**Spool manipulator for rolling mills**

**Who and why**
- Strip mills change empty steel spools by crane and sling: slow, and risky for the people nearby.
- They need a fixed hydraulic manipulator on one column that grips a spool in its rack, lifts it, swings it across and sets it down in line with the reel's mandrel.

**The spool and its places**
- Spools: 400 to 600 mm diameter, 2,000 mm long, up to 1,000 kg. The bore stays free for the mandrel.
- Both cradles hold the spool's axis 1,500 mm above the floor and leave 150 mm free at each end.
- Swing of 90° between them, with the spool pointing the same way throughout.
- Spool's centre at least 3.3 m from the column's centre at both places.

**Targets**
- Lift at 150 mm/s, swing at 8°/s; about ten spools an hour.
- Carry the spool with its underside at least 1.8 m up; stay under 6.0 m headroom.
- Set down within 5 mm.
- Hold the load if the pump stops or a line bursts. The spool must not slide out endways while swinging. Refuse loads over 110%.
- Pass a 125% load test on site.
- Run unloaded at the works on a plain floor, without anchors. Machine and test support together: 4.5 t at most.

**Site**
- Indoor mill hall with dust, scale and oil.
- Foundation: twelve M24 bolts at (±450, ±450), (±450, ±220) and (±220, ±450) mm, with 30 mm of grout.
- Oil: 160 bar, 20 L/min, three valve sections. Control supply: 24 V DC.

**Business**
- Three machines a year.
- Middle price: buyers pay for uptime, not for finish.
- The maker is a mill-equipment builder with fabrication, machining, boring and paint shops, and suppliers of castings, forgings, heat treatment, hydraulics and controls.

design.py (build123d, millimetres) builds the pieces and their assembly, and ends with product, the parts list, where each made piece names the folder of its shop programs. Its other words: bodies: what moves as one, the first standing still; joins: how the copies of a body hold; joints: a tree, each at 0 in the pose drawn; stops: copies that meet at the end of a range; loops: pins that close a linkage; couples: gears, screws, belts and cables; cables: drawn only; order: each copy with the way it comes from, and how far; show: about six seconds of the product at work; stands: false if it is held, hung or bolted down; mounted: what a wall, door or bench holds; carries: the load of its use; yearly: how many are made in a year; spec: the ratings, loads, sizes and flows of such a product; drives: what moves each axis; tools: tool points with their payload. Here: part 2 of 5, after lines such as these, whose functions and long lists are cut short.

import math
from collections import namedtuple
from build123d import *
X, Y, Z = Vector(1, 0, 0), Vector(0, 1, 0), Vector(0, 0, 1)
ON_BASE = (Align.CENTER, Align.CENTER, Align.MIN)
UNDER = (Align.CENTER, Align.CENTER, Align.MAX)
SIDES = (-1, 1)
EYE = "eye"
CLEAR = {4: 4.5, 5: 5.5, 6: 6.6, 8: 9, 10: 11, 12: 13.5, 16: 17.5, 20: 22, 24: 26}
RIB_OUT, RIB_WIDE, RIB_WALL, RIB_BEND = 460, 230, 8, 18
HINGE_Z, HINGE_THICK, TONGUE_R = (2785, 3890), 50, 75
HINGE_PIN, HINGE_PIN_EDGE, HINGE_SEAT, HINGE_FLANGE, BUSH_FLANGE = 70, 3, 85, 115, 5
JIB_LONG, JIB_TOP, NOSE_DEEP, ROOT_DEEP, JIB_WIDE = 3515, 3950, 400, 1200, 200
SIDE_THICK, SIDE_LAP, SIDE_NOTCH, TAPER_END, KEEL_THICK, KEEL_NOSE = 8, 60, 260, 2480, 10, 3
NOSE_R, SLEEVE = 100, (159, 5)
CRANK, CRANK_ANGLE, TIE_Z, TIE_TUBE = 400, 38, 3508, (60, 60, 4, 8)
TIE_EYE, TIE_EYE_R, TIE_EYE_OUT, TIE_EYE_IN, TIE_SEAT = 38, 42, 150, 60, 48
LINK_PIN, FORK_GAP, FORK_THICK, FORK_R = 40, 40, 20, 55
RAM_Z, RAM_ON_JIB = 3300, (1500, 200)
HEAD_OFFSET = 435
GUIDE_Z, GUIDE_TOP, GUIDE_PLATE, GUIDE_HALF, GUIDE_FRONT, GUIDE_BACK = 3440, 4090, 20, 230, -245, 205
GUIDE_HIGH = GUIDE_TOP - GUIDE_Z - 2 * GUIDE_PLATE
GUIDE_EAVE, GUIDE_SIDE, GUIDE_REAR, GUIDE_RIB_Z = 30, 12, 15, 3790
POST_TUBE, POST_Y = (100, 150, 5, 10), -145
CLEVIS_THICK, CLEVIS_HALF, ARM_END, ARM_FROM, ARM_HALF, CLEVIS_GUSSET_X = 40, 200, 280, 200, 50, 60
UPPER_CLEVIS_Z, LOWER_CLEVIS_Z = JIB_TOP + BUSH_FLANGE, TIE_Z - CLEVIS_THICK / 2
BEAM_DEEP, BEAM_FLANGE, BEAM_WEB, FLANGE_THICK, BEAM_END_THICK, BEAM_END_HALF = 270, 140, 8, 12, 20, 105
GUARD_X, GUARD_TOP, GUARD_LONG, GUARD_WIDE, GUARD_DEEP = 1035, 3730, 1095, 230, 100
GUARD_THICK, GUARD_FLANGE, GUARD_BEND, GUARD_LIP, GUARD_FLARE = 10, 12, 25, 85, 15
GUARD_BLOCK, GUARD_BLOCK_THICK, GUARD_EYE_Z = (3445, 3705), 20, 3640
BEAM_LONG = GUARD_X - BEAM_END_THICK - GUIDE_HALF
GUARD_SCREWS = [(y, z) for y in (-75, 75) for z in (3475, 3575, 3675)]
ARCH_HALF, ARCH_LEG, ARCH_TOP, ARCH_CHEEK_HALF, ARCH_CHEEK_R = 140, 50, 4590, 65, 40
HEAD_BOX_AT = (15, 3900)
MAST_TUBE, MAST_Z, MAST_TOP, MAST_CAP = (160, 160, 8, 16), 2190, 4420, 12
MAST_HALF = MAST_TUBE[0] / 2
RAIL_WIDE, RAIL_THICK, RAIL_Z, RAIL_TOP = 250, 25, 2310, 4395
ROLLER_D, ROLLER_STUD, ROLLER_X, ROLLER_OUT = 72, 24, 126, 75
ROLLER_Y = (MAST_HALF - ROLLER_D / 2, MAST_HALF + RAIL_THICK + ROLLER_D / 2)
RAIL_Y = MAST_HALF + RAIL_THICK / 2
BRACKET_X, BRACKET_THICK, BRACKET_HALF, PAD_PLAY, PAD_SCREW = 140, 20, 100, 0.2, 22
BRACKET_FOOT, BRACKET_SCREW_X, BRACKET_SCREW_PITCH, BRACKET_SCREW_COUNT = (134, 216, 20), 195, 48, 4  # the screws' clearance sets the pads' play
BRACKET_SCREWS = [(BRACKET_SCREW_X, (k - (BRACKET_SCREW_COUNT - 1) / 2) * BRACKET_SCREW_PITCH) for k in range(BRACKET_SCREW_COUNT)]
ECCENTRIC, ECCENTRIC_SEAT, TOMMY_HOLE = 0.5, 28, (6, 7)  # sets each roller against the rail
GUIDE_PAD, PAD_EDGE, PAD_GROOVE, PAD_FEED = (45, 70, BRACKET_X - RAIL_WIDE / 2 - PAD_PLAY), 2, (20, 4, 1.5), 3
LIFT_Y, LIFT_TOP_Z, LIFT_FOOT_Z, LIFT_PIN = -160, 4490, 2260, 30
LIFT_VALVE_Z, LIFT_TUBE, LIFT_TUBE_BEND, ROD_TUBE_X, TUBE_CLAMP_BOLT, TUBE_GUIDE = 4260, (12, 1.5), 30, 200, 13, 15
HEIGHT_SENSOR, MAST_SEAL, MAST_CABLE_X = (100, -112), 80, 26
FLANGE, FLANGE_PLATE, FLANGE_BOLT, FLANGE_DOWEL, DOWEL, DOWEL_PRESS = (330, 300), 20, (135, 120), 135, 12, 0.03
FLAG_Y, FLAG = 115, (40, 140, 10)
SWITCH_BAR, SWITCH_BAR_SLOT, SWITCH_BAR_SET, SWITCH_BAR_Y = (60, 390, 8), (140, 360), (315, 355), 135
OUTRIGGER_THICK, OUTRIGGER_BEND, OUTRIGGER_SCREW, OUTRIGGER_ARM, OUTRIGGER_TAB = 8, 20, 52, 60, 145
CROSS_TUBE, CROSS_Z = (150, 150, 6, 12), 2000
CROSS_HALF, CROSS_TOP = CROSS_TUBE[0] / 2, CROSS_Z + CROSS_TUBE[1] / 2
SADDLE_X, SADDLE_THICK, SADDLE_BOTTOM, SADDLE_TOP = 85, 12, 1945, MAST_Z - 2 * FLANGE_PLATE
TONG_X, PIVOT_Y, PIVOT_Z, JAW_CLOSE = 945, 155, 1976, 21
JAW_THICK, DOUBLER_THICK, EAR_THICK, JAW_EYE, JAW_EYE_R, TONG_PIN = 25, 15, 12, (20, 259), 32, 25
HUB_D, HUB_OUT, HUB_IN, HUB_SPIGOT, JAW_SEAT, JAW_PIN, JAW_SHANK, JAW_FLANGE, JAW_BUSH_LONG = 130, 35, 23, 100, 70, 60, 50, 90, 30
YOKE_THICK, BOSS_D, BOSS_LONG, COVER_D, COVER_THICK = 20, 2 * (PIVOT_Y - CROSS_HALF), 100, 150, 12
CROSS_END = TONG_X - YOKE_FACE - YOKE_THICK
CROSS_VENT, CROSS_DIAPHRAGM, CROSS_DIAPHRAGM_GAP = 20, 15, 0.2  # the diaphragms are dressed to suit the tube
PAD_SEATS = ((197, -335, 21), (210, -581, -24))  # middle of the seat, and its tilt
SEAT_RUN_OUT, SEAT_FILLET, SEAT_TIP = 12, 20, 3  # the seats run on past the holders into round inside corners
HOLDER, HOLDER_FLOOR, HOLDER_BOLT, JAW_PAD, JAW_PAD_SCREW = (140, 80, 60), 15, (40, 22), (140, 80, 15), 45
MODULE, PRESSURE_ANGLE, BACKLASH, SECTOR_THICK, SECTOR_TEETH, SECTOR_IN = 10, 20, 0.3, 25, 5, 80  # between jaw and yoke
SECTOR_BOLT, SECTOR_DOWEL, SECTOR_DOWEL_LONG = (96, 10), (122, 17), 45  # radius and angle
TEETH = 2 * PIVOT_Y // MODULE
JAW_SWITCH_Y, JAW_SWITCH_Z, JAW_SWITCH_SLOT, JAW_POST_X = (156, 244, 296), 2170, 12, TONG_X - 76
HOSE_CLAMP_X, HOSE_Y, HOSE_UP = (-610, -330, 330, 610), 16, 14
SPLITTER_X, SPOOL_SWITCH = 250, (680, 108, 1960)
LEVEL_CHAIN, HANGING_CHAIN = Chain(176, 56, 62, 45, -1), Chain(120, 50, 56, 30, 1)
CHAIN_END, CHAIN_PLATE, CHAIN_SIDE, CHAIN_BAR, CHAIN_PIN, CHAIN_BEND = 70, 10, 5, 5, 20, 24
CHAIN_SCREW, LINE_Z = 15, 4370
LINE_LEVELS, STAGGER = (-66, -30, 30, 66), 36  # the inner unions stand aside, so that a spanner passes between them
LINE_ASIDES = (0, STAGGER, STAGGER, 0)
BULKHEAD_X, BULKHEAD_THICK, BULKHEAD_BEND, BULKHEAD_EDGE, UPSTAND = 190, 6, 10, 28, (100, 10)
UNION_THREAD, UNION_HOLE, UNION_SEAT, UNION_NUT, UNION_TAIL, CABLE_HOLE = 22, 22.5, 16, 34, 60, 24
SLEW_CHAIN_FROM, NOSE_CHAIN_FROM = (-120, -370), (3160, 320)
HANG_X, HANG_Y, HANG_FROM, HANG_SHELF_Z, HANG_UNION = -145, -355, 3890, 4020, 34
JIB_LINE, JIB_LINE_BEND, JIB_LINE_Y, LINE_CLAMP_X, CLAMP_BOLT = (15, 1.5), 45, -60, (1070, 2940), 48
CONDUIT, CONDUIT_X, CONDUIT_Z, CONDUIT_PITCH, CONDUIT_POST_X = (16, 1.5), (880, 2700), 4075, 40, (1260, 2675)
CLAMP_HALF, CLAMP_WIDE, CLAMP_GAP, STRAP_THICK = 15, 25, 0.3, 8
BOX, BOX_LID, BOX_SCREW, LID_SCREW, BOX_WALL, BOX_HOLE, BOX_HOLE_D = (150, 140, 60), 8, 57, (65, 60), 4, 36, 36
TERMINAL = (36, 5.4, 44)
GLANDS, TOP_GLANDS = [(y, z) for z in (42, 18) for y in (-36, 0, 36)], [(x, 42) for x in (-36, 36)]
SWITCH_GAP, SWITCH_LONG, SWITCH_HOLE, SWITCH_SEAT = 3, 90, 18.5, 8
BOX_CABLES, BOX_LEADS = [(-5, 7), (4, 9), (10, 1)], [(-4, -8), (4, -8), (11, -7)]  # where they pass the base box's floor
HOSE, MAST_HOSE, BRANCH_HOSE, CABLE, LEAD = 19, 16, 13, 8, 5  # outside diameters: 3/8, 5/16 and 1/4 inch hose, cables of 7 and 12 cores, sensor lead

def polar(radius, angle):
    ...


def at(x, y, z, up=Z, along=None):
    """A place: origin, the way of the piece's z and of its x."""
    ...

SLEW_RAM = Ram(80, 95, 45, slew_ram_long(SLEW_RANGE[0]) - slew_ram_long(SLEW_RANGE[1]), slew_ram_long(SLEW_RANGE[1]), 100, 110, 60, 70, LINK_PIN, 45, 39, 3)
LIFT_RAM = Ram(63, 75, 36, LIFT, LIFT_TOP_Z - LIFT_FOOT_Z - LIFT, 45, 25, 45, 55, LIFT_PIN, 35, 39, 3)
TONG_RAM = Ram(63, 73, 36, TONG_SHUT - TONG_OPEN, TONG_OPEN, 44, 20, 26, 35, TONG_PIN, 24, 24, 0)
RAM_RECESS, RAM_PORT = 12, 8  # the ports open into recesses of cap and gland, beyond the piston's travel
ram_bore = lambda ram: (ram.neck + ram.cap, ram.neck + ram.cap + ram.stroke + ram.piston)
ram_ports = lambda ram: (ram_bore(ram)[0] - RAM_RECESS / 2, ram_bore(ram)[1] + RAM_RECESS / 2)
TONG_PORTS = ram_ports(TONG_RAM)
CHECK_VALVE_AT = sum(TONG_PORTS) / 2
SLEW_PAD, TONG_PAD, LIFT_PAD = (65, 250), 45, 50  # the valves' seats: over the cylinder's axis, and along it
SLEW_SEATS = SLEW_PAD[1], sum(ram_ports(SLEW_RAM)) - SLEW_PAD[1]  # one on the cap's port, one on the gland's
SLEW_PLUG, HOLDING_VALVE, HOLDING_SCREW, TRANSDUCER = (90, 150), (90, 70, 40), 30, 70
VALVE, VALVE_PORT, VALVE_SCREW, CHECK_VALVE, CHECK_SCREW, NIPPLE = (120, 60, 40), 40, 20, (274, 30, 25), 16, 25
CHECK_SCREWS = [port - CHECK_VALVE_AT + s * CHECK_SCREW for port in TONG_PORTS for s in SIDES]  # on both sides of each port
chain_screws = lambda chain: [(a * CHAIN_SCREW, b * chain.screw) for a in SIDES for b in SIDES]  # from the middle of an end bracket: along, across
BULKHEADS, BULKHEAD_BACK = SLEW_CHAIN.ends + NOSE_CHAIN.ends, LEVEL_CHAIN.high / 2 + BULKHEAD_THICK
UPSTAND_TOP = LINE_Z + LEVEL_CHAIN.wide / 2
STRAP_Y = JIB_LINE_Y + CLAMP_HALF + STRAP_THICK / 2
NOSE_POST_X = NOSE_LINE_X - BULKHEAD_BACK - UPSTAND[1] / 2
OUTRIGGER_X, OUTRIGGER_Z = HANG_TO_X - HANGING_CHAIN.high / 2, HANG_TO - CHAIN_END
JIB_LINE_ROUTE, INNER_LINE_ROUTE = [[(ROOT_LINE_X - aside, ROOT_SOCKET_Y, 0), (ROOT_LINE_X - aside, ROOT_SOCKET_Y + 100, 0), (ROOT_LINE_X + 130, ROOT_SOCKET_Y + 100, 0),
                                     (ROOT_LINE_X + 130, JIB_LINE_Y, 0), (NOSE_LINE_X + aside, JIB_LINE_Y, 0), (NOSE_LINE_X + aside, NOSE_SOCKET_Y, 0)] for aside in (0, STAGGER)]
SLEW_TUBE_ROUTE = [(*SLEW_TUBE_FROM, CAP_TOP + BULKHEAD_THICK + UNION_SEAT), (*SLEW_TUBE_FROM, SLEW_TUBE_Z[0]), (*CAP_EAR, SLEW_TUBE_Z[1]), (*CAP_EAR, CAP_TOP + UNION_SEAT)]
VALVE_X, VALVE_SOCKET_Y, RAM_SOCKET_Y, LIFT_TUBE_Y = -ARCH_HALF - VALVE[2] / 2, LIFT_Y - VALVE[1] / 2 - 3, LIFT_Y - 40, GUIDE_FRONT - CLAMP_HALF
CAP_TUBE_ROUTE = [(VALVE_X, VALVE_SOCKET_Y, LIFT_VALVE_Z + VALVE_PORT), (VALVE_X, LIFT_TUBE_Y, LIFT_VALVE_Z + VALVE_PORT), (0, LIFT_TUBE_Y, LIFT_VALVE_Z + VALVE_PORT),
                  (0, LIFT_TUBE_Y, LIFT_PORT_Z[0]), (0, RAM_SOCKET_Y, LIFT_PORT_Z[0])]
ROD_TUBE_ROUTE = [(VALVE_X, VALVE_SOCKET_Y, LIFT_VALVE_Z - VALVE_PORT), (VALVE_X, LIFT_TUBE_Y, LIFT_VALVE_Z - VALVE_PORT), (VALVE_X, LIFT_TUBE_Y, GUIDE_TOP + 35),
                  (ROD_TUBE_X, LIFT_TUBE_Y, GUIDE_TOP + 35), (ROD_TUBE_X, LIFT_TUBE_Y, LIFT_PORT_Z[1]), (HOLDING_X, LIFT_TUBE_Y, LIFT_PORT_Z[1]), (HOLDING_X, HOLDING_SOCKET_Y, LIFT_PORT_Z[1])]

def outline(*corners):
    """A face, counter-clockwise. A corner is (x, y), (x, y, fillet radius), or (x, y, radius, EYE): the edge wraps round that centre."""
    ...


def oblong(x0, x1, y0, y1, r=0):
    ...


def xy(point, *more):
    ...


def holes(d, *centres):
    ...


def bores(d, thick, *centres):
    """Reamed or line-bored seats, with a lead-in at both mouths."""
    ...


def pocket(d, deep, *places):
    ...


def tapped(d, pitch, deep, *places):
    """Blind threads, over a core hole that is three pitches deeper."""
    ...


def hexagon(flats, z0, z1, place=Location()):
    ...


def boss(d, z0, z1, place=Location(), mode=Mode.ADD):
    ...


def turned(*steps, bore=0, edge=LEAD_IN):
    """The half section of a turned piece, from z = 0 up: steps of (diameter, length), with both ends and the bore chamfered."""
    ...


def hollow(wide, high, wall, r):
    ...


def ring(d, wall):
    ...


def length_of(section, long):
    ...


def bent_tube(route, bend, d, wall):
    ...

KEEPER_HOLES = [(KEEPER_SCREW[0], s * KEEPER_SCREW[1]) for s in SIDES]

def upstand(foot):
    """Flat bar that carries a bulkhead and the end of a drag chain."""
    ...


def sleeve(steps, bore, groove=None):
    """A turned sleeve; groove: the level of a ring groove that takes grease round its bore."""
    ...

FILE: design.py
def make_nose_sleeve():
    return length_of(ring(*SLEEVE), NOSE_DEEP - 2 * HINGE_THICK)


def make_ram_lug():
    foot = JIB_WIDE / 2 + SIDE_THICK - RAM_ON_JIB[1]
    with BuildPart() as part:
        extrude(outline((-170, foot), (110, foot), (110, foot + 20), (0, 0, FORK_R, EYE), (-170, foot + 20)), FORK_THICK)
        bores(LINK_PIN, FORK_THICK, (0, 0))
    return part.part


def make_jib_tab():
    with BuildPart() as part:
        extrude(outline((-65, 0), (65, 0), (65, 60, 10), (-65, 60, 10)), 10)
        holes(20, (15, 32))
    return part.part


def make_sign_plate():
    return length_of(outline((-100, 0), (100, 0), (100, 245, 8), (-100, 245, 8)), 10)


def make_root_upstand():
    return upstand(JIB_TOP)


def make_nose_upstand():
    near, far, under = STRAP_Y + STRAP_THICK / 2, NOSE_CHAIN_FROM[1] + CHAIN_END, LINE_Z - LEVEL_CHAIN.wide / 2
    with BuildPart() as part:
        extrude(outline((near, JIB_TOP), (near + UPSTAND[0], JIB_TOP), (near + UPSTAND[0], under, 40), (far, under, 10), (far, UPSTAND_TOP, 10), (near, UPSTAND_TOP, 10)), UPSTAND[1])
        holes(8, *[(far - CHAIN_END / 2 + a, LINE_Z + b) for a, b in chain_screws(LEVEL_CHAIN)])
    return part.part


def make_clamp_arm():
    end = NOSE_POST_X + UPSTAND[1] / 2 - LINE_CLAMP_X[1]
    with BuildPart() as part:
        extrude(outline((-20, -150, 8), (40, -150, 8), (40, -20, 10), (end, -20), (end, 20), (20, 20, 10), (20, 80, 8), (-20, 80, 8)), STRAP_THICK)
        holes(6, *[(0, s * CLAMP_BOLT) for s in SIDES])
    return part.part


def make_clamp_strap():
    with BuildPart() as part:
        extrude(oblong(-CLAMP_WIDE / 2, CLAMP_WIDE / 2, -80, 80, 4), STRAP_THICK)
        holes(6, *[(0, s * CLAMP_BOLT) for s in SIDES])
    return part.part


def make_conduit_post():
    with BuildPart() as part:
        extrude(outline((-45, JIB_TOP - CONDUIT_Z), (20, JIB_TOP - CONDUIT_Z), (20, 60, 6), (-45, 60, 6)), STRAP_THICK)
        holes(6, *[(0, s * CONDUIT_PITCH / 2) for s in SIDES])
    return part.part


def make_cleat():
    with BuildPart() as part:
        extrude(outline((-70, 0), (70, 0), (45, 70, 15), (-45, 70, 15)), 10)
        holes(30, (0, 36))
    return part.part


def make_tie_tube():
    return length_of(hollow(*TIE_TUBE), JIB_LONG - 2 * TIE_EYE_OUT)


def make_tie_eye():
    half, end = TIE_TUBE[0] / 2 - TIE_TUBE[2], TIE_EYE_OUT + TIE_EYE_IN
    with BuildPart() as part:
        extrude(outline((0, 0, TIE_EYE_R, EYE), (90, -half, 60), (end - 10, -half), (end, 5 - half), (end, half - 5), (end - 10, half), (90, half, 60)), TIE_EYE)
        bores(TIE_SEAT, TIE_EYE, (0, 0))
    return part.part


# ======== Head
POST_BACK = POST_Y + POST_TUBE[1] / 2


def guide_plate(half):
    side, rail = MAST_HALF + 10, RAIL_WIDE / 2 + 5
    with BuildPart() as part:
        extrude(oblong(-half, half, GUIDE_FRONT, GUIDE_BACK, 8), GUIDE_PLATE)
        extrude(outline((-55, -220, 15), (55, -220, 15), (55, -side - 12, 8), (side, -side - 12, 8), (side, MAST_HALF - 10, 8), (rail, MAST_HALF - 10, 8), (rail, RAIL_Y + 22, 8),
                        (-rail, RAIL_Y + 22, 8), (-rail, MAST_HALF - 10, 8), (-side, MAST_HALF - 10, 8), (-side, -side - 12, 8), (-55, -side - 12, 8)), GUIDE_PLATE, mode=Mode.SUBTRACT)
        holes(20, *[(s * (GUIDE_HALF - POST_TUBE[0] / 2), POST_Y + 40) for s in SIDES])  # vent the posts
        holes(16, *[(s * x, RAIL_Y + y) for s in SIDES for x, y in BRACKET_SCREWS])
        tapped(6, 1, 13, *[at(ROD_TUBE_X + s * TUBE_CLAMP_BOLT, GUIDE_FRONT, GUIDE_PLATE / 2, -Y) for s in SIDES])
    return part.part


def make_guide_floor():
    with BuildPart() as part:
        add(guide_plate(GUIDE_HALF))
        holes(SWITCH_HOLE, HEIGHT_SENSOR)
    return part.part


def make_guide_roof():
    return guide_plate(GUIDE_HALF + GUIDE_EAVE)


def make_guide_post():
    return length_of(hollow(*POST_TUBE), GUIDE_HIGH)


def make_guide_side():
    with BuildPart() as part:
        extrude(oblong(POST_BACK, GUIDE_BACK - GUIDE_REAR, GUIDE_Z + GUIDE_PLATE, GUIDE_TOP - GUIDE_PLATE), GUIDE_SIDE)
        holes(5, *[(HEAD_BOX_AT[0], HEAD_BOX_AT[1] + s * BOX_SCREW) for s in SIDES])
    return part.part


def make_guide_back():
    return length_of(oblong(-GUIDE_HALF, GUIDE_HALF, 0, GUIDE_HIGH), GUIDE_REAR)


def make_guide_rib():
    return length_of(outline((POST_BACK, 0), (GUIDE_BACK, 0), (GUIDE_BACK, 55, 15), (POST_BACK, 55, 15)), GUIDE_SIDE)


CLEVIS_FOOT = GUIDE_BACK - HEAD_OFFSET


def make_upper_clevis():
    with BuildPart() as part:
        extrude(outline((-CLEVIS_HALF, CLEVIS_FOOT), (CLEVIS_HALF, CLEVIS_FOOT), (CLEVIS_HALF, CLEVIS_FOOT + 50, 30), (0, 0, NOSE_R, EYE), (-CLEVIS_HALF, CLEVIS_FOOT + 50, 30)), CLEVIS_THICK)
        bores(HINGE_PIN, CLEVIS_THICK, (0, 0))
        holes(12, *[(y, x) for x, y in KEEPER_HOLES])
    return part.part


def make_lower_clevis():
    arm = [xy(Vector(ARM_END, s * ARM_HALF).rotate(Axis.Z, CRANK_ANGLE)) for s in SIDES]
    with BuildPart() as part:
        extrude(outline((-CLEVIS_HALF, CLEVIS_FOOT), (CLEVIS_HALF, CLEVIS_FOOT), (120, 0, 80), *arm, (0, 0, NOSE_R, EYE)), CLEVIS_THICK)
        bores(HINGE_PIN, CLEVIS_THICK, (0, 0))
    return part.part


def make_lever_cheek():
    with BuildPart() as part:
        extrude(outline((ARM_FROM - CRANK, 8 - ARM_HALF, 10), (0, 0, FORK_R, EYE), (ARM_FROM - CRANK, ARM_HALF - 8, 10)), FORK_THICK)
        bores(LINK_PIN, FORK_THICK, (0, 0))
    return part.part


def make_clevis_gusset():
    return length_of(outline((0, -15), (0, -260), (20, -260), (115, -20), (115, 0), (15, 0)), 15)


def make_beam_web():
    return length_of(oblong(0, BEAM_LONG, FLANGE_THICK, BEAM_DEEP - FLANGE_THICK), BEAM_WEB)


def make_beam_flange():
    return length_of(oblong(0, BEAM_LONG, -BEAM_FLANGE / 2, BEAM_FLANGE / 2), FLANGE_THICK)


def make_beam_end():
    with BuildPart() as part:
        extrude(oblong(-BEAM_END_HALF, BEAM_END_HALF, GUIDE_Z - 12, GUIDE_Z + BEAM_DEEP + 12, 10), BEAM_END_THICK)
        holes(CLEAR[16], *GUARD_SCREWS)
    return part.part


# End guard for the raised spool: a welded channel, y outward and z down from its top, with a flared lip that leads the spool in
GUARD_KNEE = Vector(GUARD_THICK, GUARD_LONG - GUARD_THICK * math.tan(math.radians(GUARD_FLARE / 2)))
GUARD_TIP = Vector(0, GUARD_LONG) + polar(GUARD_LIP, 90 - GUARD_FLARE)
GUARD_HEEL = GUARD_TIP + polar(GUARD_THICK, -GUARD_FLARE)
GUARD_HOLES = [*GUARD_SCREWS, (0, GUARD_EYE_Z)]


def make_guard():
    with BuildPart() as part:
        extrude(Plane.YZ * outline((0, 0), (GUARD_THICK, 0), xy(GUARD_KNEE, GUARD_BEND), xy(GUARD_HEEL), xy(GUARD_TIP), (0, GUARD_LONG, GUARD_BEND + GUARD_THICK)), GUARD_WIDE / 2, both=True)
        pocket(CLEAR[16], GUARD_THICK, *[at(y, 0, GUARD_TOP - z, -Y) for y, z in GUARD_HOLES])
    return part.part


def make_guard_flange():
    return length_of(outline((GUARD_THICK, 0), (60, 0, 15), (GUARD_DEEP, 70, 30), (GUARD_DEEP, GUARD_HEEL.Y - 70, 30), (70, GUARD_HEEL.Y, 10), xy(GUARD_HEEL), xy(GUARD_KNEE, GUARD_BEND)), GUARD_FLANGE)


def make_guard_block():
    """Welded between the flanges, so that the screws hold these and not the web."""
    half = GUARD_WIDE / 2 - GUARD_FLANGE
    with BuildPart() as part:
        extrude(oblong(-half, half, *GUARD_BLOCK), GUARD_BLOCK_THICK)
        holes(16, *GUARD_HOLES)
    return part.part


def make_roller_bracket():
    with BuildPart() as part:
        extrude(outline(*[(s * BRACKET_HALF, BRACKET_FOOT[2] - ROLLER_OUT) for s in SIDES], (ROLLER_Y[1] - RAIL_Y, 0, 48, EYE), (ROLLER_Y[0] - RAIL_Y, 0, 48, EYE)), BRACKET_THICK)
        bores(ECCENTRIC_SEAT, BRACKET_THICK, *[(y - RAIL_Y, ECCENTRIC) for y in ROLLER_Y])
        holes(CLEAR[8], *[(0, s * PAD_SCREW) for s in SIDES])
        holes(10, (0, 0))  # nipple for the pad
    return part.part


def make_bracket_foot():  # bolted on a bare seat (class 8.8, 225 Nm), so that rollers and pad come off with the mast in place
    with BuildPart() as part:
        extrude(oblong(*BRACKET_FOOT[:2], -BRACKET_HALF - 6, BRACKET_HALF + 6, 6), BRACKET_FOOT[2])
        holes(CLEAR[16], *BRACKET_SCREWS)
    return part.part


def make_guide_pad():
    with BuildPart() as part:
        Box(*GUIDE_PAD, align=ON_BASE)
        chamfer(part.edges().group_by(Axis.Z)[-1], PAD_EDGE)
        with BuildSketch(Plane.XY.offset(GUIDE_PAD[2])):
            SlotOverall(*PAD_GROOVE[:2])  # grease groove, which the rail's edge covers
        extrude(amount=-PAD_GROOVE[2], mode=Mode.SUBTRACT)
        holes(PAD_FEED, (0, 0))
        holes(8, *[(0, s * PAD_SCREW) for s in SIDES])
    return part.part


def make_arch():
    inside, high = ARCH_HALF - ARCH_LEG, ARCH_TOP - GUIDE_TOP
    with BuildPart() as part:
        extrude(outline((-ARCH_HALF, 0), (-inside, 0), (-inside, high - ARCH_LEG, 20), (inside, high - ARCH_LEG, 20), (inside, 0), (ARCH_HALF, 0), (ARCH_HALF, high, 40), (-ARCH_HALF, high, 40)), FORK_GAP)
        tapped(8, 1.25, 20, *[at(-ARCH_HALF, LIFT_VALVE_Z - GUIDE_TOP + s * VALVE_SCREW, FORK_GAP / 2, -X) for s in SIDES])
    return part.part


def make_arch_cheek():
    top = ARCH_TOP - 12 - LIFT_TOP_Z
    with BuildPart() as part:
        extrude(outline((0, 0, ARCH_CHEEK_R, EYE), (ARCH_CHEEK_HALF, top, 8), (-ARCH_CHEEK_HALF, top, 8)), FORK_THICK)
        bores(LIFT_PIN, FORK_THICK, (0, 0))
    return part.part


def make_switch_bar():
    half, long = SWITCH_BAR[0] / 2, SWITCH_BAR[1]
    with BuildPart() as part:
        extrude(outline((-half, 0), (half, 0), (half, long, 10), (-half, long, 10)), SWITCH_BAR[2])
        with BuildSketch():
            with Locations((0, sum(SWITCH_BAR_SLOT) / 2)):
                SlotCenterToCenter(SWITCH_BAR_SLOT[1] - SWITCH_BAR_SLOT[0], SWITCH_HOLE, rotation=90)  # the switches can be set up to the stroke's end
        extrude(amount=SWITCH_BAR[2], mode=Mode.SUBTRACT)
    return part.part


def make_head_upstand():
    return upstand(UPPER_CLEVIS_Z + CLEVIS_THICK)


def make_chain_hanger():
    front, low = HANG_Y - HANGING_CHAIN.wide / 2, HANG_FROM - CHAIN_END
    with BuildPart() as part:
        extrude(outline((front, low, 10), (HANG_Y + HANGING_CHAIN.wide / 2, low, 10), (GUIDE_FRONT, HANG_SHELF_Z), (GUIDE_FRONT, GUIDE_TOP), (front, GUIDE_TOP, 10)), 8)
        holes(8, *[(HANG_Y + b, low + CHAIN_END / 2 + a) for a, b in chain_screws(HANGING_CHAIN)])
    return part.part


def make_union_shelf():
    half, back, front = HANGING_CHAIN.wide / 2, HANGING_CHAIN.high / 2, -STAGGER - BULKHEAD_EDGE
    with BuildPart() as part:
        extrude(outline((front, -half, 25), (back, -half), (back, half), (front, half, 25)), BULKHEAD_THICK)
        holes(UNION_HOLE, *[(0, s * HANG_UNION) for s in SIDES])
        holes(CABLE_HOLE, (-STAGGER, 0))
    return part.part


# ======== Mast
FLANGE_BOLTS = [(a * FLANGE_BOLT[0], b * FLANGE_BOLT[1]) for a in SIDES for b in SIDES]
FLANGE_DOWELS = [(s * FLANGE_DOWEL, 0) for s in SIDES]


def make_mast_tube():
    with BuildPart() as part:
        extrude(hollow(*MAST_TUBE), MAST_TOP - MAST_Z, dir=Z)
        pocket(8, MAST_TUBE[2], *[at(s * OUTRIGGER_SCREW, -MAST_HALF, OUTRIGGER_Z + OUTRIGGER_ARM / 2 - MAST_Z, -Y) for s in SIDES])
    return part.part


def make_mast_rail():
    return length_of(oblong(-RAIL_WIDE / 2, RAIL_WIDE / 2, -RAIL_THICK / 2, RAIL_THICK / 2), RAIL_TOP - RAIL_Z)


def make_mast_cap():
    with BuildPart() as part:
        with BuildSketch():
            RectangleRounded(2 * MAST_HALF + 8, 2 * MAST_HALF + 8, 12)
            Circle(MAST_SEAL / 2, mode=Mode.SUBTRACT)  # hoses to the tongs
        extrude(amount=MAST_CAP)
    return part.part


def flange(dowel):
    with BuildPart() as part:
        with BuildSketch():
            RectangleRounded(*FLANGE, 12)
            RectangleRounded(124, 124, 20, mode=Mode.SUBTRACT)  # hoses to the tongs
        extrude(amount=FLANGE_PLATE)
        holes(CLEAR[20], *FLANGE_BOLTS)
        bores(dowel, FLANGE_PLATE, *FLANGE_DOWELS)
    return part.part


def make_mast_flange():
    return flange(DOWEL)


def make_saddle_flange():
    return flange(DOWEL - DOWEL_PRESS)


def make_lift_lug():
    with BuildPart() as part:
        extrude(outline((-FLANGE[1] / 2, MAST_Z), (-MAST_HALF - 10, MAST_Z), (-MAST_HALF, MAST_Z + 10), (-MAST_HALF, LIFT_FOOT_Z + 55), (LIFT_Y, LIFT_FOOT_Z, 45, EYE)), FORK_THICK)
        bores(LIFT_PIN, FORK_THICK, (LIFT_Y, LIFT_FOOT_Z))
    return part.part


def make_flag():
    return length_of(outline((-FLAG[0] / 2, 0), (FLAG[0] / 2, 0), (FLAG[0] / 2, FLAG[1], 12), (-FLAG[0] / 2, FLAG[1], 12)), FLAG[2])


def make_outrigger():
    front, inside, t = HANG_Y - HANGING_CHAIN.wide / 2, OUTRIGGER_X - OUTRIGGER_THICK, OUTRIGGER_THICK
    with BuildPart() as part:
        extrude(outline((-75, -MAST_HALF), (-75, -MAST_HALF - t), (inside, -MAST_HALF - t, OUTRIGGER_BEND), (inside, front), (OUTRIGGER_X, front), (OUTRIGGER_X, -MAST_HALF, OUTRIGGER_BEND + t)), OUTRIGGER_ARM)
        extrude(Plane.YZ.offset(inside) * outline((front, OUTRIGGER_ARM), (front + 150, OUTRIGGER_ARM), (front + 150, OUTRIGGER_TAB, 8), (front, OUTRIGGER_TAB, 8)), t)
        pocket(CLEAR[8], t, *[at(s * OUTRIGGER_SCREW, -MAST_HALF, OUTRIGGER_ARM / 2, Y) for s in SIDES])
        pocket(8, t, *[at(OUTRIGGER_X, HANG_Y + b, CHAIN_END / 2 + a, X) for a, b in chain_screws(HANGING_CHAIN)])
    return part.part


# ======== Crossbeam and tongs
TEE, TEE_SCREW, SPLITTER, SPLITTER_SCREW = (64, 64, 28), 22, (250, 32, 24), 116
SPLITTER_PORTS = [28 * (k - 3.5) for k in range(8)]


def make_crossbeam():
    with BuildPart() as part:
        extrude(Pos(0, 0, -CROSS_END) * hollow(*CROSS_TUBE), 2 * CROSS_END, dir=Z)
        pocket(6, CROSS_TUBE[2], *[at(0, CROSS_HALF, x, Y) for x in (*HOSE_CLAMP_X, -TEE_SCREW, TEE_SCREW)])
        pocket(5, CROSS_TUBE[2], *[at(CROSS_HALF, 0, SPLITTER_X + s * SPLITTER_SCREW, X) for s in SIDES])
    return part.part


def make_crossbeam_diaphragm():  # ties the inner ends of a tong's two bosses together; a 4 mm fillet all round, from the tube's open end before the yoke goes on
    _, _, wall, corner = CROSS_TUBE
    half = CROSS_HALF - wall - CROSS_DIAPHRAGM_GAP
    with BuildPart() as part:
        extrude(oblong(-half, half, -half, half, corner - wall), CROSS_DIAPHRAGM)
        holes(CROSS_VENT, (0, 0))
    return part.part


def make_saddle_plate():
    half, low = FLANGE[1] / 2 - 5, CROSS_HALF + 30
    with BuildPart() as part:
        extrude(outline((-half, SADDLE_TOP), (-half, CROSS_Z + 10), (-low, SADDLE_BOTTOM), (-CROSS_HALF, SADDLE_BOTTOM), (-CROSS_HALF, CROSS_TOP), (-38, CROSS_TOP), (-38, CROSS_TOP + 52, 12),
                        (38, CROSS_TOP + 52, 12), (38, CROSS_TOP), (CROSS_HALF, CROSS_TOP), (CROSS_HALF, SADDLE_BOTTOM), (low, SADDLE_BOTTOM), (half, CROSS_Z + 10), (half, SADDLE_TOP)), SADDLE_THICK)
    return part.part


def make_saddle_side():
    return length_of(oblong(-SADDLE_X, SADDLE_X, SADDLE_BOTTOM, SADDLE_TOP), SADDLE_THICK)


def make_saddle_back():
    with BuildPart() as part:
        add(make_saddle_side())
        extrude(oblong(18 - SADDLE_X, SADDLE_X - 18, CROSS_TOP + 8, SADDLE_TOP - 12, 12), SADDLE_THICK, mode=Mode.SUBTRACT)  # lets a spanner reach the tee
    return part.part


def make_yoke():
    top = CROSS_TOP + 8 - PIVOT_Z
    with BuildPart() as part:
        extrude(outline((-PIVOT_Y, 0, BOSS_D / 2 + 6, EYE), (-CROSS_HALF, -60, 30), (CROSS_HALF, -60, 30), (PIVOT_Y, 0, BOSS_D / 2 + 6, EYE), (CROSS_HALF + 8, top, 20), (-CROSS_HALF - 8, top, 20)), YOKE_THICK)
        holes(HUB_SPIGOT, *[(s * PIVOT_Y, 0) for s in SIDES])
        holes(CROSS_VENT, (0, CROSS_Z - PIVOT_Z))  # vents the crossbeam
    return part.part


SPIGOT = HUB_SPIGOT - 0.4
PIVOT_BOSS = ((BOSS_D, BOSS_LONG), (SPIGOT, YOKE_THICK))  # its spigot passes through the yoke, so that the jaw's pin has one seat
JAW_HUB = ((HUB_D, HUB_OUT), (SPIGOT, JAW_THICK + HUB_IN))


def make_pivot_boss():
    return sleeve(PIVOT_BOSS, JAW_SHANK)


def make_jaw_hub():
    return sleeve(JAW_HUB, JAW_SEAT)


def make_jaw_post():
    end, low, high = JAW_SWITCH_Y[-1] + 30, JAW_SWITCH_Z - 22, JAW_SWITCH_Z + 22
    with BuildPart() as part:
        extrude(outline((10, CROSS_TOP), (60, CROSS_TOP), (60, low, 15), (end, low, 10), (end, high, 10), (10, high, 10)), SWITCH_SEAT)
        with BuildSketch():
            with Locations(*[(y, JAW_SWITCH_Z) for y in JAW_SWITCH_Y]):
                SlotCenterToCenter(JAW_SWITCH_SLOT, SWITCH_HOLE)  # switches for open, closed and shut empty, each set in its slot
        extrude(amount=SWITCH_SEAT, mode=Mode.SUBTRACT)
    return part.part


def make_sensor_tab():
    with BuildPart() as part:
        extrude(outline((-25, CROSS_HALF - SPOOL_SWITCH[1]), (25, CROSS_HALF - SPOOL_SWITCH[1]), (0, 0, 25, EYE)), SWITCH_SEAT)
        holes(SWITCH_HOLE, (0, 0))
    return part.part


def on_seat(seat, along, behind=0):
    """A point of a pad's seat in the jaw's frame: along it toward the tip, and behind it in the jaw."""
    x, y, tilt = seat
    return Vector(x, y) + polar(along, tilt - 90) + polar(behind, tilt)


SECTOR_BOLTS, SECTOR_DOWELS = [[polar(radius, s * angle) for s in SIDES] for radius, angle in (SECTOR_BOLT, SECTOR_DOWEL)]
JAW_BACK, JAW_THROAT = [(262, -165, 120), (168, 0, 200)], (-4, 200, 40)  # the throat clears the cylinder as the jaw closes


def make_jaw():
    (upper, lower), half = PAD_SEATS, HOLDER[0] / 2
    seats = [xy(on_seat(seat, s * (half + SEAT_RUN_OUT)), SEAT_FILLET) for seat, s in ((upper, -1), (upper, 1), (lower, -1))]
    with BuildPart() as part:
        extrude(outline((256, -662, 15), (304, -490, 60), *JAW_BACK, (82, 190, 8), (-30, 190, 8), (-66, 92, 30), (-130, 62, 15), (-143, 0, 100), (-125, -72, 15), (-60, -82, 30),
                        (128, -252, 10), *seats, xy(on_seat(lower, half + SEAT_TIP))), JAW_THICK)
        holes(HUB_SPIGOT, (0, 0))
        holes(8, *[xy(on_seat(seat, s * HOLDER_BOLT[0], HOLDER_BOLT[1])) for seat in PAD_SEATS for s in SIDES])
        holes(CLEAR[10], *[(-p.X, p.Y) for p in SECTOR_BOLTS])
        bores(DOWEL - DOWEL_PRESS, JAW_THICK, *[(-p.X, p.Y) for p in SECTOR_DOWELS])
        holes(20, (135, -110))
    return part.part


def make_jaw_doubler():
    with BuildPart() as part:
        extrude(outline((125, -232, 10), (258, -232, 10), (252, -165, 120), (159, -4, 200), (*JAW_EYE, JAW_EYE_R, EYE), JAW_THROAT, (-56, 88, 40), (-70, 0, 60), (-54, -72, 30)), DOUBLER_THICK)
        holes(HUB_SPIGOT, (0, 0))
        bores(TONG_PIN, DOUBLER_THICK, JAW_EYE)
    return part.part


def make_jaw_ear():
    with BuildPart() as part:
        extrude(outline((-32, 140, 10), (96, 140, 10), (*JAW_EYE, JAW_EYE_R, EYE), JAW_THROAT), EAR_THICK)
        bores(TONG_PIN, EAR_THICK, JAW_EYE)
    return part.part


SECTOR_TURN = 90 / TEETH  # a quarter pitch, so that two like sectors mesh
SECTOR_GAPS = [(k - SECTOR_TEETH / 2) * 360 / TEETH for k in range(SECTOR_TEETH + 1)]


def tooth_gap():
    """The gap between two involute teeth, about the x axis: tangent arcs from one tip, round the full-radius root, to the other."""
    pitch, pressure, involute = MODULE * TEETH / 2, math.radians(PRESSURE_ANGLE), lambda a: math.tan(a) - a
    half = lambda r: math.degrees((math.pi * MODULE / 2 + BACKLASH) / (2 * pitch) - involute(pressure) + involute(math.acos(pitch * math.cos(pressure) / r)))
    foot, middle, tip = [polar(r, half(r)) for r in (pitch - 0.75 * MODULE, pitch, pitch + 1.1 * MODULE)]
    run, other = Edge.make_tangent_arc(middle, polar(1, half(pitch) + PRESSURE_ANGLE), tip) % 1 * -1, lambda p: Vector(p.X, -p.Y)
    arcs, points = [], [tip, middle, foot, other(foot), other(middle), other(tip)]
    for start, end in zip(points, points[1:]):
        arcs.append(Edge.make_tangent_arc(start, run, end))
        run = arcs[-1] % 1
    return arcs


def sector_blank():
    """Keeps both jaws in step"""
    with BuildPart() as part:
        with BuildSketch():
            add(ring(MODULE * (TEETH + 2), MODULE * (TEETH + 2) / 2 - SECTOR_IN))
            Polygon((0, 0), *[xy(polar(2 * PIVOT_Y, s * SECTOR_TEETH * 180 / TEETH)) for s in SIDES], align=None, mode=Mode.INTERSECT)
        extrude(amount=SECTOR_THICK)
        holes(10, *[xy(p.rotate(Axis.Z, SECTOR_TURN)) for p in SECTOR_BOLTS])
        bores(DOWEL, SECTOR_THICK, *[xy(p.rotate(Axis.Z, SECTOR_TURN)) for p in SECTOR_DOWELS])
    return part.part


def make_jaw_sector():
    arcs = tooth_gap()
    gap = Face(Wire([*arcs, Edge.make_line(arcs[-1] @ 1, arcs[0] @ 0)]))
    with BuildPart() as part:
        add(sector_blank())
        extrude([Rot(0, 0, angle) * gap for angle in SECTOR_GAPS], SECTOR_THICK, dir=Z, mode=Mode.SUBTRACT)
    return part.part


HOLDER_PLAY, HOLDER_SINK, HOLDER_SINK_D, JAW_PAD_SINK = 1, 10, 15, 19
HOLDER_SLOT, HOLDER_CHEEK = JAW_THICK + HOLDER_PLAY, (HOLDER[1] - JAW_THICK) / 2


def make_pad_holder():
    """Its floor bears on the jaw's seat, and two screws draw one cheek against the jaw; the other cheek has the play."""
    bolts = [at(s * HOLDER_BOLT[0], HOLDER[1] / 2, -HOLDER_BOLT[1], Y) for s in SIDES]
    with BuildPart() as part:
        with Locations((0, 0, HOLDER_FLOOR)):
            Box(*HOLDER, align=UNDER)
        with Locations((0, -HOLDER_PLAY / 2)):
            Box(HOLDER[0], HOLDER_SLOT, HOLDER[2], align=UNDER, mode=Mode.SUBTRACT)
        holes(8, *[(s * JAW_PAD_SCREW, 0) for s in SIDES])
        pocket(CLEAR[8], HOLDER_CHEEK, *bolts)
        pocket(HOLDER_SINK_D, HOLDER_SINK, *bolts)
    return part.part


def make_jaw_pad():
    with BuildPart() as part:
        Box(*JAW_PAD, align=ON_BASE)
        chamfer(part.edges().group_by(Axis.Z)[-1], PAD_EDGE)
        with Locations(*[(s * JAW_PAD_SCREW, 0, JAW_PAD[2]) for s in SIDES]):
            CounterSinkHole(CLEAR[8] / 2, JAW_PAD_SINK / 2, counter_sink_angle=90)  # ISO 10642 M8, 0.5 below the face
    return part.part


# ======== Tubes, clamps and bulkheads
def make_bulkhead():
    half, back, t, edge = LEVEL_CHAIN.wide / 2, -BULKHEAD_BACK, BULKHEAD_THICK, STAGGER + BULKHEAD_EDGE
    with BuildPart() as part:
        extrude(Plane.XZ * outline((-CHAIN_END, back), (BULKHEAD_X, back, BULKHEAD_BEND + t), (BULKHEAD_X, edge), (BULKHEAD_X - t, edge), (BULKHEAD_X - t, back + t, BULKHEAD_BEND),
                                   (-CHAIN_END, back + t)), half, both=True)
        pocket(CLEAR[8], t, *[at(a - CHAIN_END / 2, b, back + t) for a, b in chain_screws(LEVEL_CHAIN)])
        pocket(UNION_HOLE, t, *[at(BULKHEAD_X, y, aside, X) for y, aside in zip(LINE_LEVELS, LINE_ASIDES)])
        pocket(CABLE_HOLE, t, at(BULKHEAD_X, 0, 0, X))
    return part.part


def make_jib_line():
    return bent_tube(JIB_LINE_ROUTE, JIB_LINE_BEND, *JIB_LINE)


def make_inner_line():
    return bent_tube(INNER_LINE_ROUTE, JIB_LINE_BEND, *JIB_LINE)


def make_slew_tube():
    return bent_tube(SLEW_TUBE_ROUTE, JIB_LINE_BEND, *JIB_LINE)


def make_cap_tube():
    return bent_tube(CAP_TUBE_ROUTE, LIFT_TUBE_BEND, *LIFT_TUBE)

def make_rod_tube():
    return bent_tube(ROD_TUBE_ROUTE, LIFT_TUBE_BEND, *LIFT_TUBE)


def make_conduit():
    return length_of(ring(*CONDUIT), CONDUIT_X[1] - CONDUIT_X[0])


def clamp_half(d, levels, bolt):
    half = max(max(levels) + d + 4, bolt + 8)
    with BuildPart() as part:
        extrude(outline((-half, CLAMP_GAP), (half, CLAMP_GAP), (half, CLAMP_HALF, 3), (-half, CLAMP_HALF, 3)), CLAMP_WIDE)
        holes(d, *[(x, 0) for x in levels])
        pocket(CLEAR[6], CLAMP_HALF, *[at(s * bolt, CLAMP_HALF, CLAMP_WIDE / 2, Y) for s in SIDES])
    return part.part


CONDUIT_LEVELS = (-CONDUIT_PITCH, 0, CONDUIT_PITCH)
HOSE_CLAMP_HIGH = 30


def make_line_clamp():
    return clamp_half(JIB_LINE[0], LINE_LEVELS, CLAMP_BOLT)


def make_conduit_clamp():
    return clamp_half(CONDUIT[0], CONDUIT_LEVELS, CONDUIT_PITCH / 2)


def make_tube_clamp():
    return clamp_half(LIFT_TUBE[0], (0,), TUBE_CLAMP_BOLT)


def make_tube_guide():  # leaves the tube play, so that it follows the cylinder's foot
    return clamp_half(TUBE_GUIDE, (0,), TUBE_CLAMP_BOLT)


def make_hose_clamp():
    with BuildPart() as part:
        extrude(outline((-36, 0), (36, 0), (36, HOSE_CLAMP_HIGH, 6), (-36, HOSE_CLAMP_HIGH, 6)), CLAMP_WIDE)
        with BuildSketch():
            with Locations(*[(s * HOSE_Y, 0) for s in SIDES]):
                SlotCenterToCenter(2 * HOSE_UP, BRANCH_HOSE, rotation=90)
        extrude(amount=CLAMP_WIDE, mode=Mode.SUBTRACT)
        pocket(CLEAR[6], HOSE_CLAMP_HIGH, at(0, HOSE_CLAMP_HIGH, CLAMP_WIDE / 2, Y))
    return part.part


# ======== Bought units
def eye(ram, long):
    """An eye round the x axis. Where it holds a spherical bearing, only the ball's collars have the full width, and the eye can tilt in its fork."""
    axis = at(0, 0, 0, X)
    extrude(Plane.YZ * outline((0, 0, ram.eye_r, EYE), (ram.eye_r * 0.75, long), (-ram.eye_r * 0.75, long)), ram.eye_wide / 2 - ram.collar, both=True)
    boss(ram.pin + 8, -ram.eye_wide / 2, ram.eye_wide / 2, axis)
    boss(ram.pin, -ram.eye_wide, ram.eye_wide, axis, Mode.SUBTRACT)


def barrel(ram):
    """A cylinder's barrel along z, from its pin, which lies along x."""
    first, last = ram_bore(ram)
    with BuildPart() as part:
        eye(ram, ram.neck)
        boss(ram.outside, ram.neck, last + ram.gland - 6)
        boss(ram.outside - 12, last + ram.gland - 6, last + ram.gland)
        boss(ram.bore, first, last, mode=Mode.SUBTRACT)
        boss(ram.bore - 8, first - RAM_RECESS, last + RAM_RECESS, mode=Mode.SUBTRACT)
        boss(ram.rod + 0.1, last, last + ram.gland, mode=Mode.SUBTRACT)
    return part.part


def rod(ram):
    """Eye, chromed rod and piston along z, from the rod's pin."""
    end, neck = ram.closed - ram.neck - ram.cap, min(ram.neck, math.floor(ram.closed - ram_bore(ram)[1] - ram.gland - 1))
    with BuildPart() as part:
        eye(ram, neck)
        boss(ram.rod, neck, end - ram.piston)
        boss(ram.bore - 0.1, end - ram.piston, end)
        for z in (0.15, 0.7):
            extrude(Pos(0, 0, end - ram.piston * (1 - z)) * ring(ram.bore, 2), ram.piston * 0.15, dir=Z, mode=Mode.SUBTRACT)
    return part.part


def make_slew_barrel():
    """Its long cap holds the stroke transducer. A valve's seat lies on each port; a tube for the oil and a thin one for the pilot pressure join the two valves on their supply side."""
    seat, (first, last), root = SLEW_PAD[0], SLEW_SEATS, SLEW_RAM.bore / 2 + 1
    with BuildPart() as part:
        add(barrel(SLEW_RAM))
        with Locations((seat, 0, first), (seat, 0, last)):
            Box(seat - root, 44, 110, align=(Align.MAX, Align.CENTER, Align.CENTER))
        boss(15, first, last, Pos(seat - 8.5, 0))
        boss(8, first, last, Pos(seat - 8.5, 16))
        boss(14, root, SLEW_PLUG[0], at(0, 0, SLEW_PLUG[1], Y))
        for z in ram_ports(SLEW_RAM):
            boss(RAM_PORT, 0, seat, at(0, 0, z, X), Mode.SUBTRACT)
        boss(RAM_PORT, first + VALVE_PORT, last - VALVE_PORT, Pos(seat - 8.5, 0), Mode.SUBTRACT)
        pocket(RAM_PORT, 12, at(seat, 0, first + VALVE_PORT, X), at(seat, 0, last - VALVE_PORT, X))
        pocket(8, 12, *[at(seat, 0, middle + s * VALVE_SCREW, X) for middle in SLEW_SEATS for s in SIDES])
    return part.part


LIFT_PAD_SCREWS = [at(0, -LIFT_PAD, ram_ports(LIFT_RAM)[1] + s * HOLDING_SCREW, -Y) for s in SIDES]


def make_lift_barrel():
    """The holding valve's seat lies on the gland's port; a pilot tube brings it the pressure of the cap's side."""
    (cap, gland), root = ram_ports(LIFT_RAM), LIFT_RAM.bore / 2 + 1
    with BuildPart() as part:
        add(barrel(LIFT_RAM))
        hexagon(22, root, 55, at(0, 0, cap, X))
        with Locations((0, -LIFT_PAD, gland)):
            Box(36, LIFT_PAD - root, HOLDING_VALVE[0] - 4, align=(Align.CENTER, Align.MIN, Align.CENTER))
        boss(16, root, LIFT_PAD, at(0, 0, cap, -Y))
        boss(8, cap, gland - HOLDING_SCREW - 6, Pos(0, 6 - LIFT_PAD))
        boss(LIFT_TUBE[0], LIFT_Y - RAM_SOCKET_Y, 55, at(0, 0, cap, X), Mode.SUBTRACT)
        for z, out in ((cap, X), (gland, -Y)):
            boss(RAM_PORT, 0, 55, at(0, 0, z, out), Mode.SUBTRACT)
        pocket(8, 12, *LIFT_PAD_SCREWS)
    return part.part


def make_tong_barrel():
    with BuildPart() as part:
        add(barrel(TONG_RAM))
        with Locations((0, TONG_PAD, CHECK_VALVE_AT)):
            Box(CHECK_VALVE[1], 13, CHECK_VALVE[0], align=(Align.CENTER, Align.MAX, Align.CENTER))
        for z in TONG_PORTS:
            boss(RAM_PORT, 0, TONG_PAD, at(0, 0, z, Y), Mode.SUBTRACT)
        pocket(6, 11, *[at(0, TONG_PAD, CHECK_VALVE_AT + x, Y) for x in CHECK_SCREWS])
    return part.part


def nipple(place, d):
    hexagon(d + 5, 0, 10, place)
    boss(d + 2, 10, NIPPLE, place)


def cartridge(place):
    hexagon(22, 0, 14, place)
    boss(10, 14, 32, place)


def tube_socket(place):
    hexagon(22, 0, 18, place)
    boss(LIFT_TUBE[0], 3, 18, place, Mode.SUBTRACT)


def make_slew_valve(hoses):
    """One sits on each port of the slew cylinder; that on the cap also takes both hoses."""
    with BuildPart() as part:
        Box(*VALVE, align=ON_BASE)
        cartridge(at(VALVE[0] / 2, 0, VALVE[2] / 2, X))
        if hoses:
            for s in SIDES:
                nipple(at(s * VALVE_PORT, VALVE[1] / 2, VALVE[2] / 2, Y), 19)
        holes(CLEAR[8], *[(s * VALVE_SCREW, 0) for s in SIDES])
    return part.part


def make_twin_valve():
    with BuildPart() as part:
        Box(*VALVE, align=ON_BASE)
        for s in SIDES:
            nipple(at(s * VALVE_PORT, VALVE[1] / 2, VALVE[2] / 2, Y), 19)
            cartridge(at(s * VALVE[0] / 2, 0, VALVE[2] / 2, X * s))
            tube_socket(at(s * VALVE_PORT, -VALVE[1] / 2, VALVE[2] / 2, -Y))
        holes(CLEAR[8], *[(s * VALVE_SCREW, 0) for s in SIDES])
    return part.part


def make_holding_valve():
    """Flanged on the lift cylinder's rod port, with a transducer for the load's pressure"""
    long, wide, high = HOLDING_VALVE
    with BuildPart() as part:
        Box(*HOLDING_VALVE, align=ON_BASE)
        cartridge(at(-long / 2, 0, high / 2, -X))
        tube_socket(at(0, wide / 2, high / 2, Y))
        hexagon(22, high, high + 10)
        boss(20, high + 10, high + TRANSDUCER - 28)
        boss(14, high + TRANSDUCER - 28, high + TRANSDUCER)
        holes(CLEAR[8], *[(s * HOLDING_SCREW, 0) for s in SIDES])
    return part.part


def make_check_valve():
    """One block that sits on both of the cylinder's ports, so that no tube lies behind the valves."""
    level = CHECK_VALVE[2] / 2
    with BuildPart() as part:
        Box(*CHECK_VALVE, align=ON_BASE)
        for s in SIDES:
            nipple(at(s * HOSE_Y, CHECK_VALVE[1] / 2, level, Y), 13)
            hexagon(17, 0, 14, at(s * CHECK_VALVE[0] / 2, 0, level, X * s))
        holes(CLEAR[6], *[(x, 0) for x in CHECK_SCREWS])
    return part.part


def make_tee_block():
    with BuildPart() as part:
        Box(*TEE, align=ON_BASE)
        for s in SIDES:
            nipple(at(0, s * HOSE_Y, TEE[2]), 16)
            for end in SIDES:
                nipple(at(end * TEE[0] / 2, s * HOSE_Y, HOSE_UP, X * end), 13)
        holes(CLEAR[6], *[(s * TEE_SCREW, 0) for s in SIDES])
    return part.part


def make_roller_stud():
    with BuildPart() as part:
        boss(44, -31, -27)
        boss(36, -27, -4)
        boss(44, -4, 0)
        boss(ROLLER_STUD, 0, 49.5)
    return part.part


def make_roller_ring():
    with BuildPart() as part:
        revolve(Pos(0, 0, -30.2) * turned((ROLLER_D, 29), bore=36.1), Axis.Z)
        boss(44.2, -31, -26.9, mode=Mode.SUBTRACT)
        boss(44.2, -4.1, 0, mode=Mode.SUBTRACT)
    return part.part


def chain_sides(chain, start, end, outer):
    """Side plates of a drag chain's link: outer ones with pins, or inner ones with bores."""
    r, face = chain.high / 2, chain.wide / 2 - (0 if outer else CHAIN_SIDE + 0.2)
    with BuildSketch(mode=Mode.PRIVATE) as plate:
        with Locations(((start + end) / 2, 0)):
            SlotCenterToCenter(end - start, 2 * r)
    for s in SIDES:
        extrude(Pos(0, 0, s * face) * plate.sketch, CHAIN_SIDE, dir=-Z * s)


def chain_stops(chain, start, end):
    """Dogs that meet those of the next link at the least radius."""
    with Locations(*[((start + end) / 2, a * (chain.high - CHAIN_BAR) / 2, b * (chain.wide / 2 - 2 * CHAIN_SIDE - 5)) for a in SIDES for b in SIDES]):
        Box(end - start, CHAIN_BAR, 8)


def chain_pin(chain, x):
    for s in SIDES:
        boss(CHAIN_PIN, chain.wide / 2 - 2 * CHAIN_SIDE, chain.wide / 2 - CHAIN_SIDE, at(x, 0, 0, Z * s))


chain_gap = lambda chain: chain.high / 2 * math.tan(math.radians(CHAIN_BEND / 2))


def make_chain_link(chain, outer):
    with BuildPart() as part:
        chain_sides(chain, 0, chain.pitch, outer)
        with Locations(*[(chain.pitch / 2, s * (chain.high - CHAIN_BAR) / 2) for s in SIDES]):
            Box(chain.pitch * 0.4, CHAIN_BAR, chain.wide - (2 if outer else 4) * CHAIN_SIDE)
        chain_stops(chain, chain_gap(chain), chain.pitch - chain_gap(chain))
        for x in (0, chain.pitch):
            chain_pin(chain, x) if outer else holes(CHAIN_PIN + 0.4, (x, 0))
    return part.part


def make_chain_end(chain):
    """End bracket, from its hinge: the mounting face lies toward -y."""
    r = chain.high / 2
    with BuildPart() as part:
        chain_sides(chain, 0, CHAIN_END, True)
        chain_pin(chain, 0)
        chain_stops(chain, chain_gap(chain), r)
        with Locations((r + 1, -r)):
            Box(CHAIN_END - 1, CHAIN_PLATE, chain.wide, align=(Align.MIN, Align.MIN, Align.CENTER))
        with Locations(*[(r - 2, s * (r - CHAIN_BAR / 2)) for s in SIDES]):
            Box(8, CHAIN_BAR, chain.wide)
        pocket(CLEAR[8], CHAIN_PLATE, *[at(r + CHAIN_END / 2 + a, -r, b, -Y) for a, b in chain_screws(chain)])
    return part.part


def make_union():
    with BuildPart() as part:
        hexagon(27, 0, 8)
        boss(20, 8, 14)
        hexagon(27, 14, UNION_NUT)
        boss(UNION_THREAD, -34, 0)
        boss(21, -UNION_TAIL, -34)
        boss(JIB_LINE[0], UNION_SEAT, UNION_NUT, mode=Mode.SUBTRACT)
        holes(12, (0, 0))
    return part.part


BOX_GLANDS = [*[at(BOX[0] / 2, y, z, X) for y, z in GLANDS], at(-BOX[0] / 2, *GLANDS[0], -X), *[at(x, -BOX[1] / 2, z, -Y) for x, z in TOP_GLANDS]]


def make_box(inlet):
    """Terminal box; at the column its cables leave through the floor and the supply comes by a socket."""
    with BuildPart() as part:
        extrude(oblong(-BOX[0] / 2, BOX[0] / 2, -BOX[1] / 2, BOX[1] / 2, 8), BOX[2])
        extrude(Pos(0, 0, 4) * oblong(4 - BOX[0] / 2, BOX[0] / 2 - 4, 4 - BOX[1] / 2, BOX[1] / 2 - 4, 4), BOX[2], mode=Mode.SUBTRACT)
        corners = [(a * LID_SCREW[0], b * LID_SCREW[1]) for a in SIDES for b in SIDES]
        with Locations(*corners):
            Cylinder(8, BOX[2], align=ON_BASE)
        pocket(4, 12, *[at(x, y, BOX[2]) for x, y in corners])
        holes(CLEAR[5], *[(0, s * BOX_SCREW) for s in SIDES])
        if inlet:
            holes(BOX_HOLE_D, (BOX_HOLE, 0))
            pocket(25, 4, at(BOX_HOLE, BOX[1] / 2, BOX[2] / 2, Y))
        else:
            pocket(16, 4, *BOX_GLANDS)
    return part.part


def make_box_lid():
    with BuildPart() as part:
        extrude(oblong(-BOX[0] / 2, BOX[0] / 2, -BOX[1] / 2, BOX[1] / 2, 8), BOX_LID)
        chamfer(part.edges().group_by(Axis.Z)[-1], 2)
        holes(CLEAR[4], *[(a * LID_SCREW[0], b * LID_SCREW[1]) for a in SIDES for b in SIDES])
    return part.part


def make_terminals():
    with BuildPart() as part:
        Box(24, 2 * BOX_SCREW + 14, 2, align=ON_BASE)
        with Locations((0, 0, 2)):
            with GridLocations(1, 6, 1, 16):
                Box(*TERMINAL, align=ON_BASE)
        holes(CLEAR[5], *[(0, s * BOX_SCREW) for s in SIDES])
    return part.part


def make_socket():
    with BuildPart() as part:
        boss(25, -9, 0)
        hexagon(30, 0, 6)
        boss(27, 6, 30)
        boss(21, 16, 30, mode=Mode.SUBTRACT)
    return part.part


def make_splitter():
    with BuildPart() as part:
        Box(*SPLITTER, align=ON_BASE)
        for x in SPLITTER_PORTS:
            boss(14, SPLITTER[2], SPLITTER[2] + NIPPLE, Pos(x, 0))
        boss(14, 0, 12, at(0, -SPLITTER[1] / 2, SPLITTER[2] / 2, -Y))
        holes(CLEAR[5], *[(s * SPLITTER_SCREW, 0) for s in SIDES])
    return part.part


def make_switch():
    """M18 sensor, its face at z = 0, with its M12 plug."""
    with BuildPart() as part:
        boss(18, 0, 62)
        boss(14, 62, SWITCH_LONG)
    return part.part


def make_gland():
    with BuildPart() as part:
        boss(16, -8, 0)
        hexagon(19, 0, 3.5)
        boss(15.2, 3.5, 5.5)
        boss(21.2, 5.5, 20)
        boss(17, 20, 25)
        holes(10, (0, 0))
    return part.part


def make_grommet(hole, wall):
    with BuildPart() as part:
        revolve(Pos(0, 0, -wall - 2) * turned((hole + 5, 2), (hole, wall), (hole + 5, 2), bore=hole - 3, edge=0.7), Axis.Z)
    return part.part


def seal(hole, wall, over, *lines):
    """A split rubber plug, so much larger than the hole that it closes, which grips each line in it: (diameter, places)."""
    with BuildPart() as part:
        revolve(Pos(0, 0, -wall - 2) * turned((hole + 5, 2), (hole + over, wall), (hole + over + 4, 2), edge=0.7), Axis.Z)
        for d, places in lines:
            holes(d, *places)
    return part.part


def make_box_seal():
    return seal(BOX_HOLE_D, BOX_WALL + RIB_WALL, 1, (CABLE, BOX_CABLES), (LEAD, BOX_LEADS))
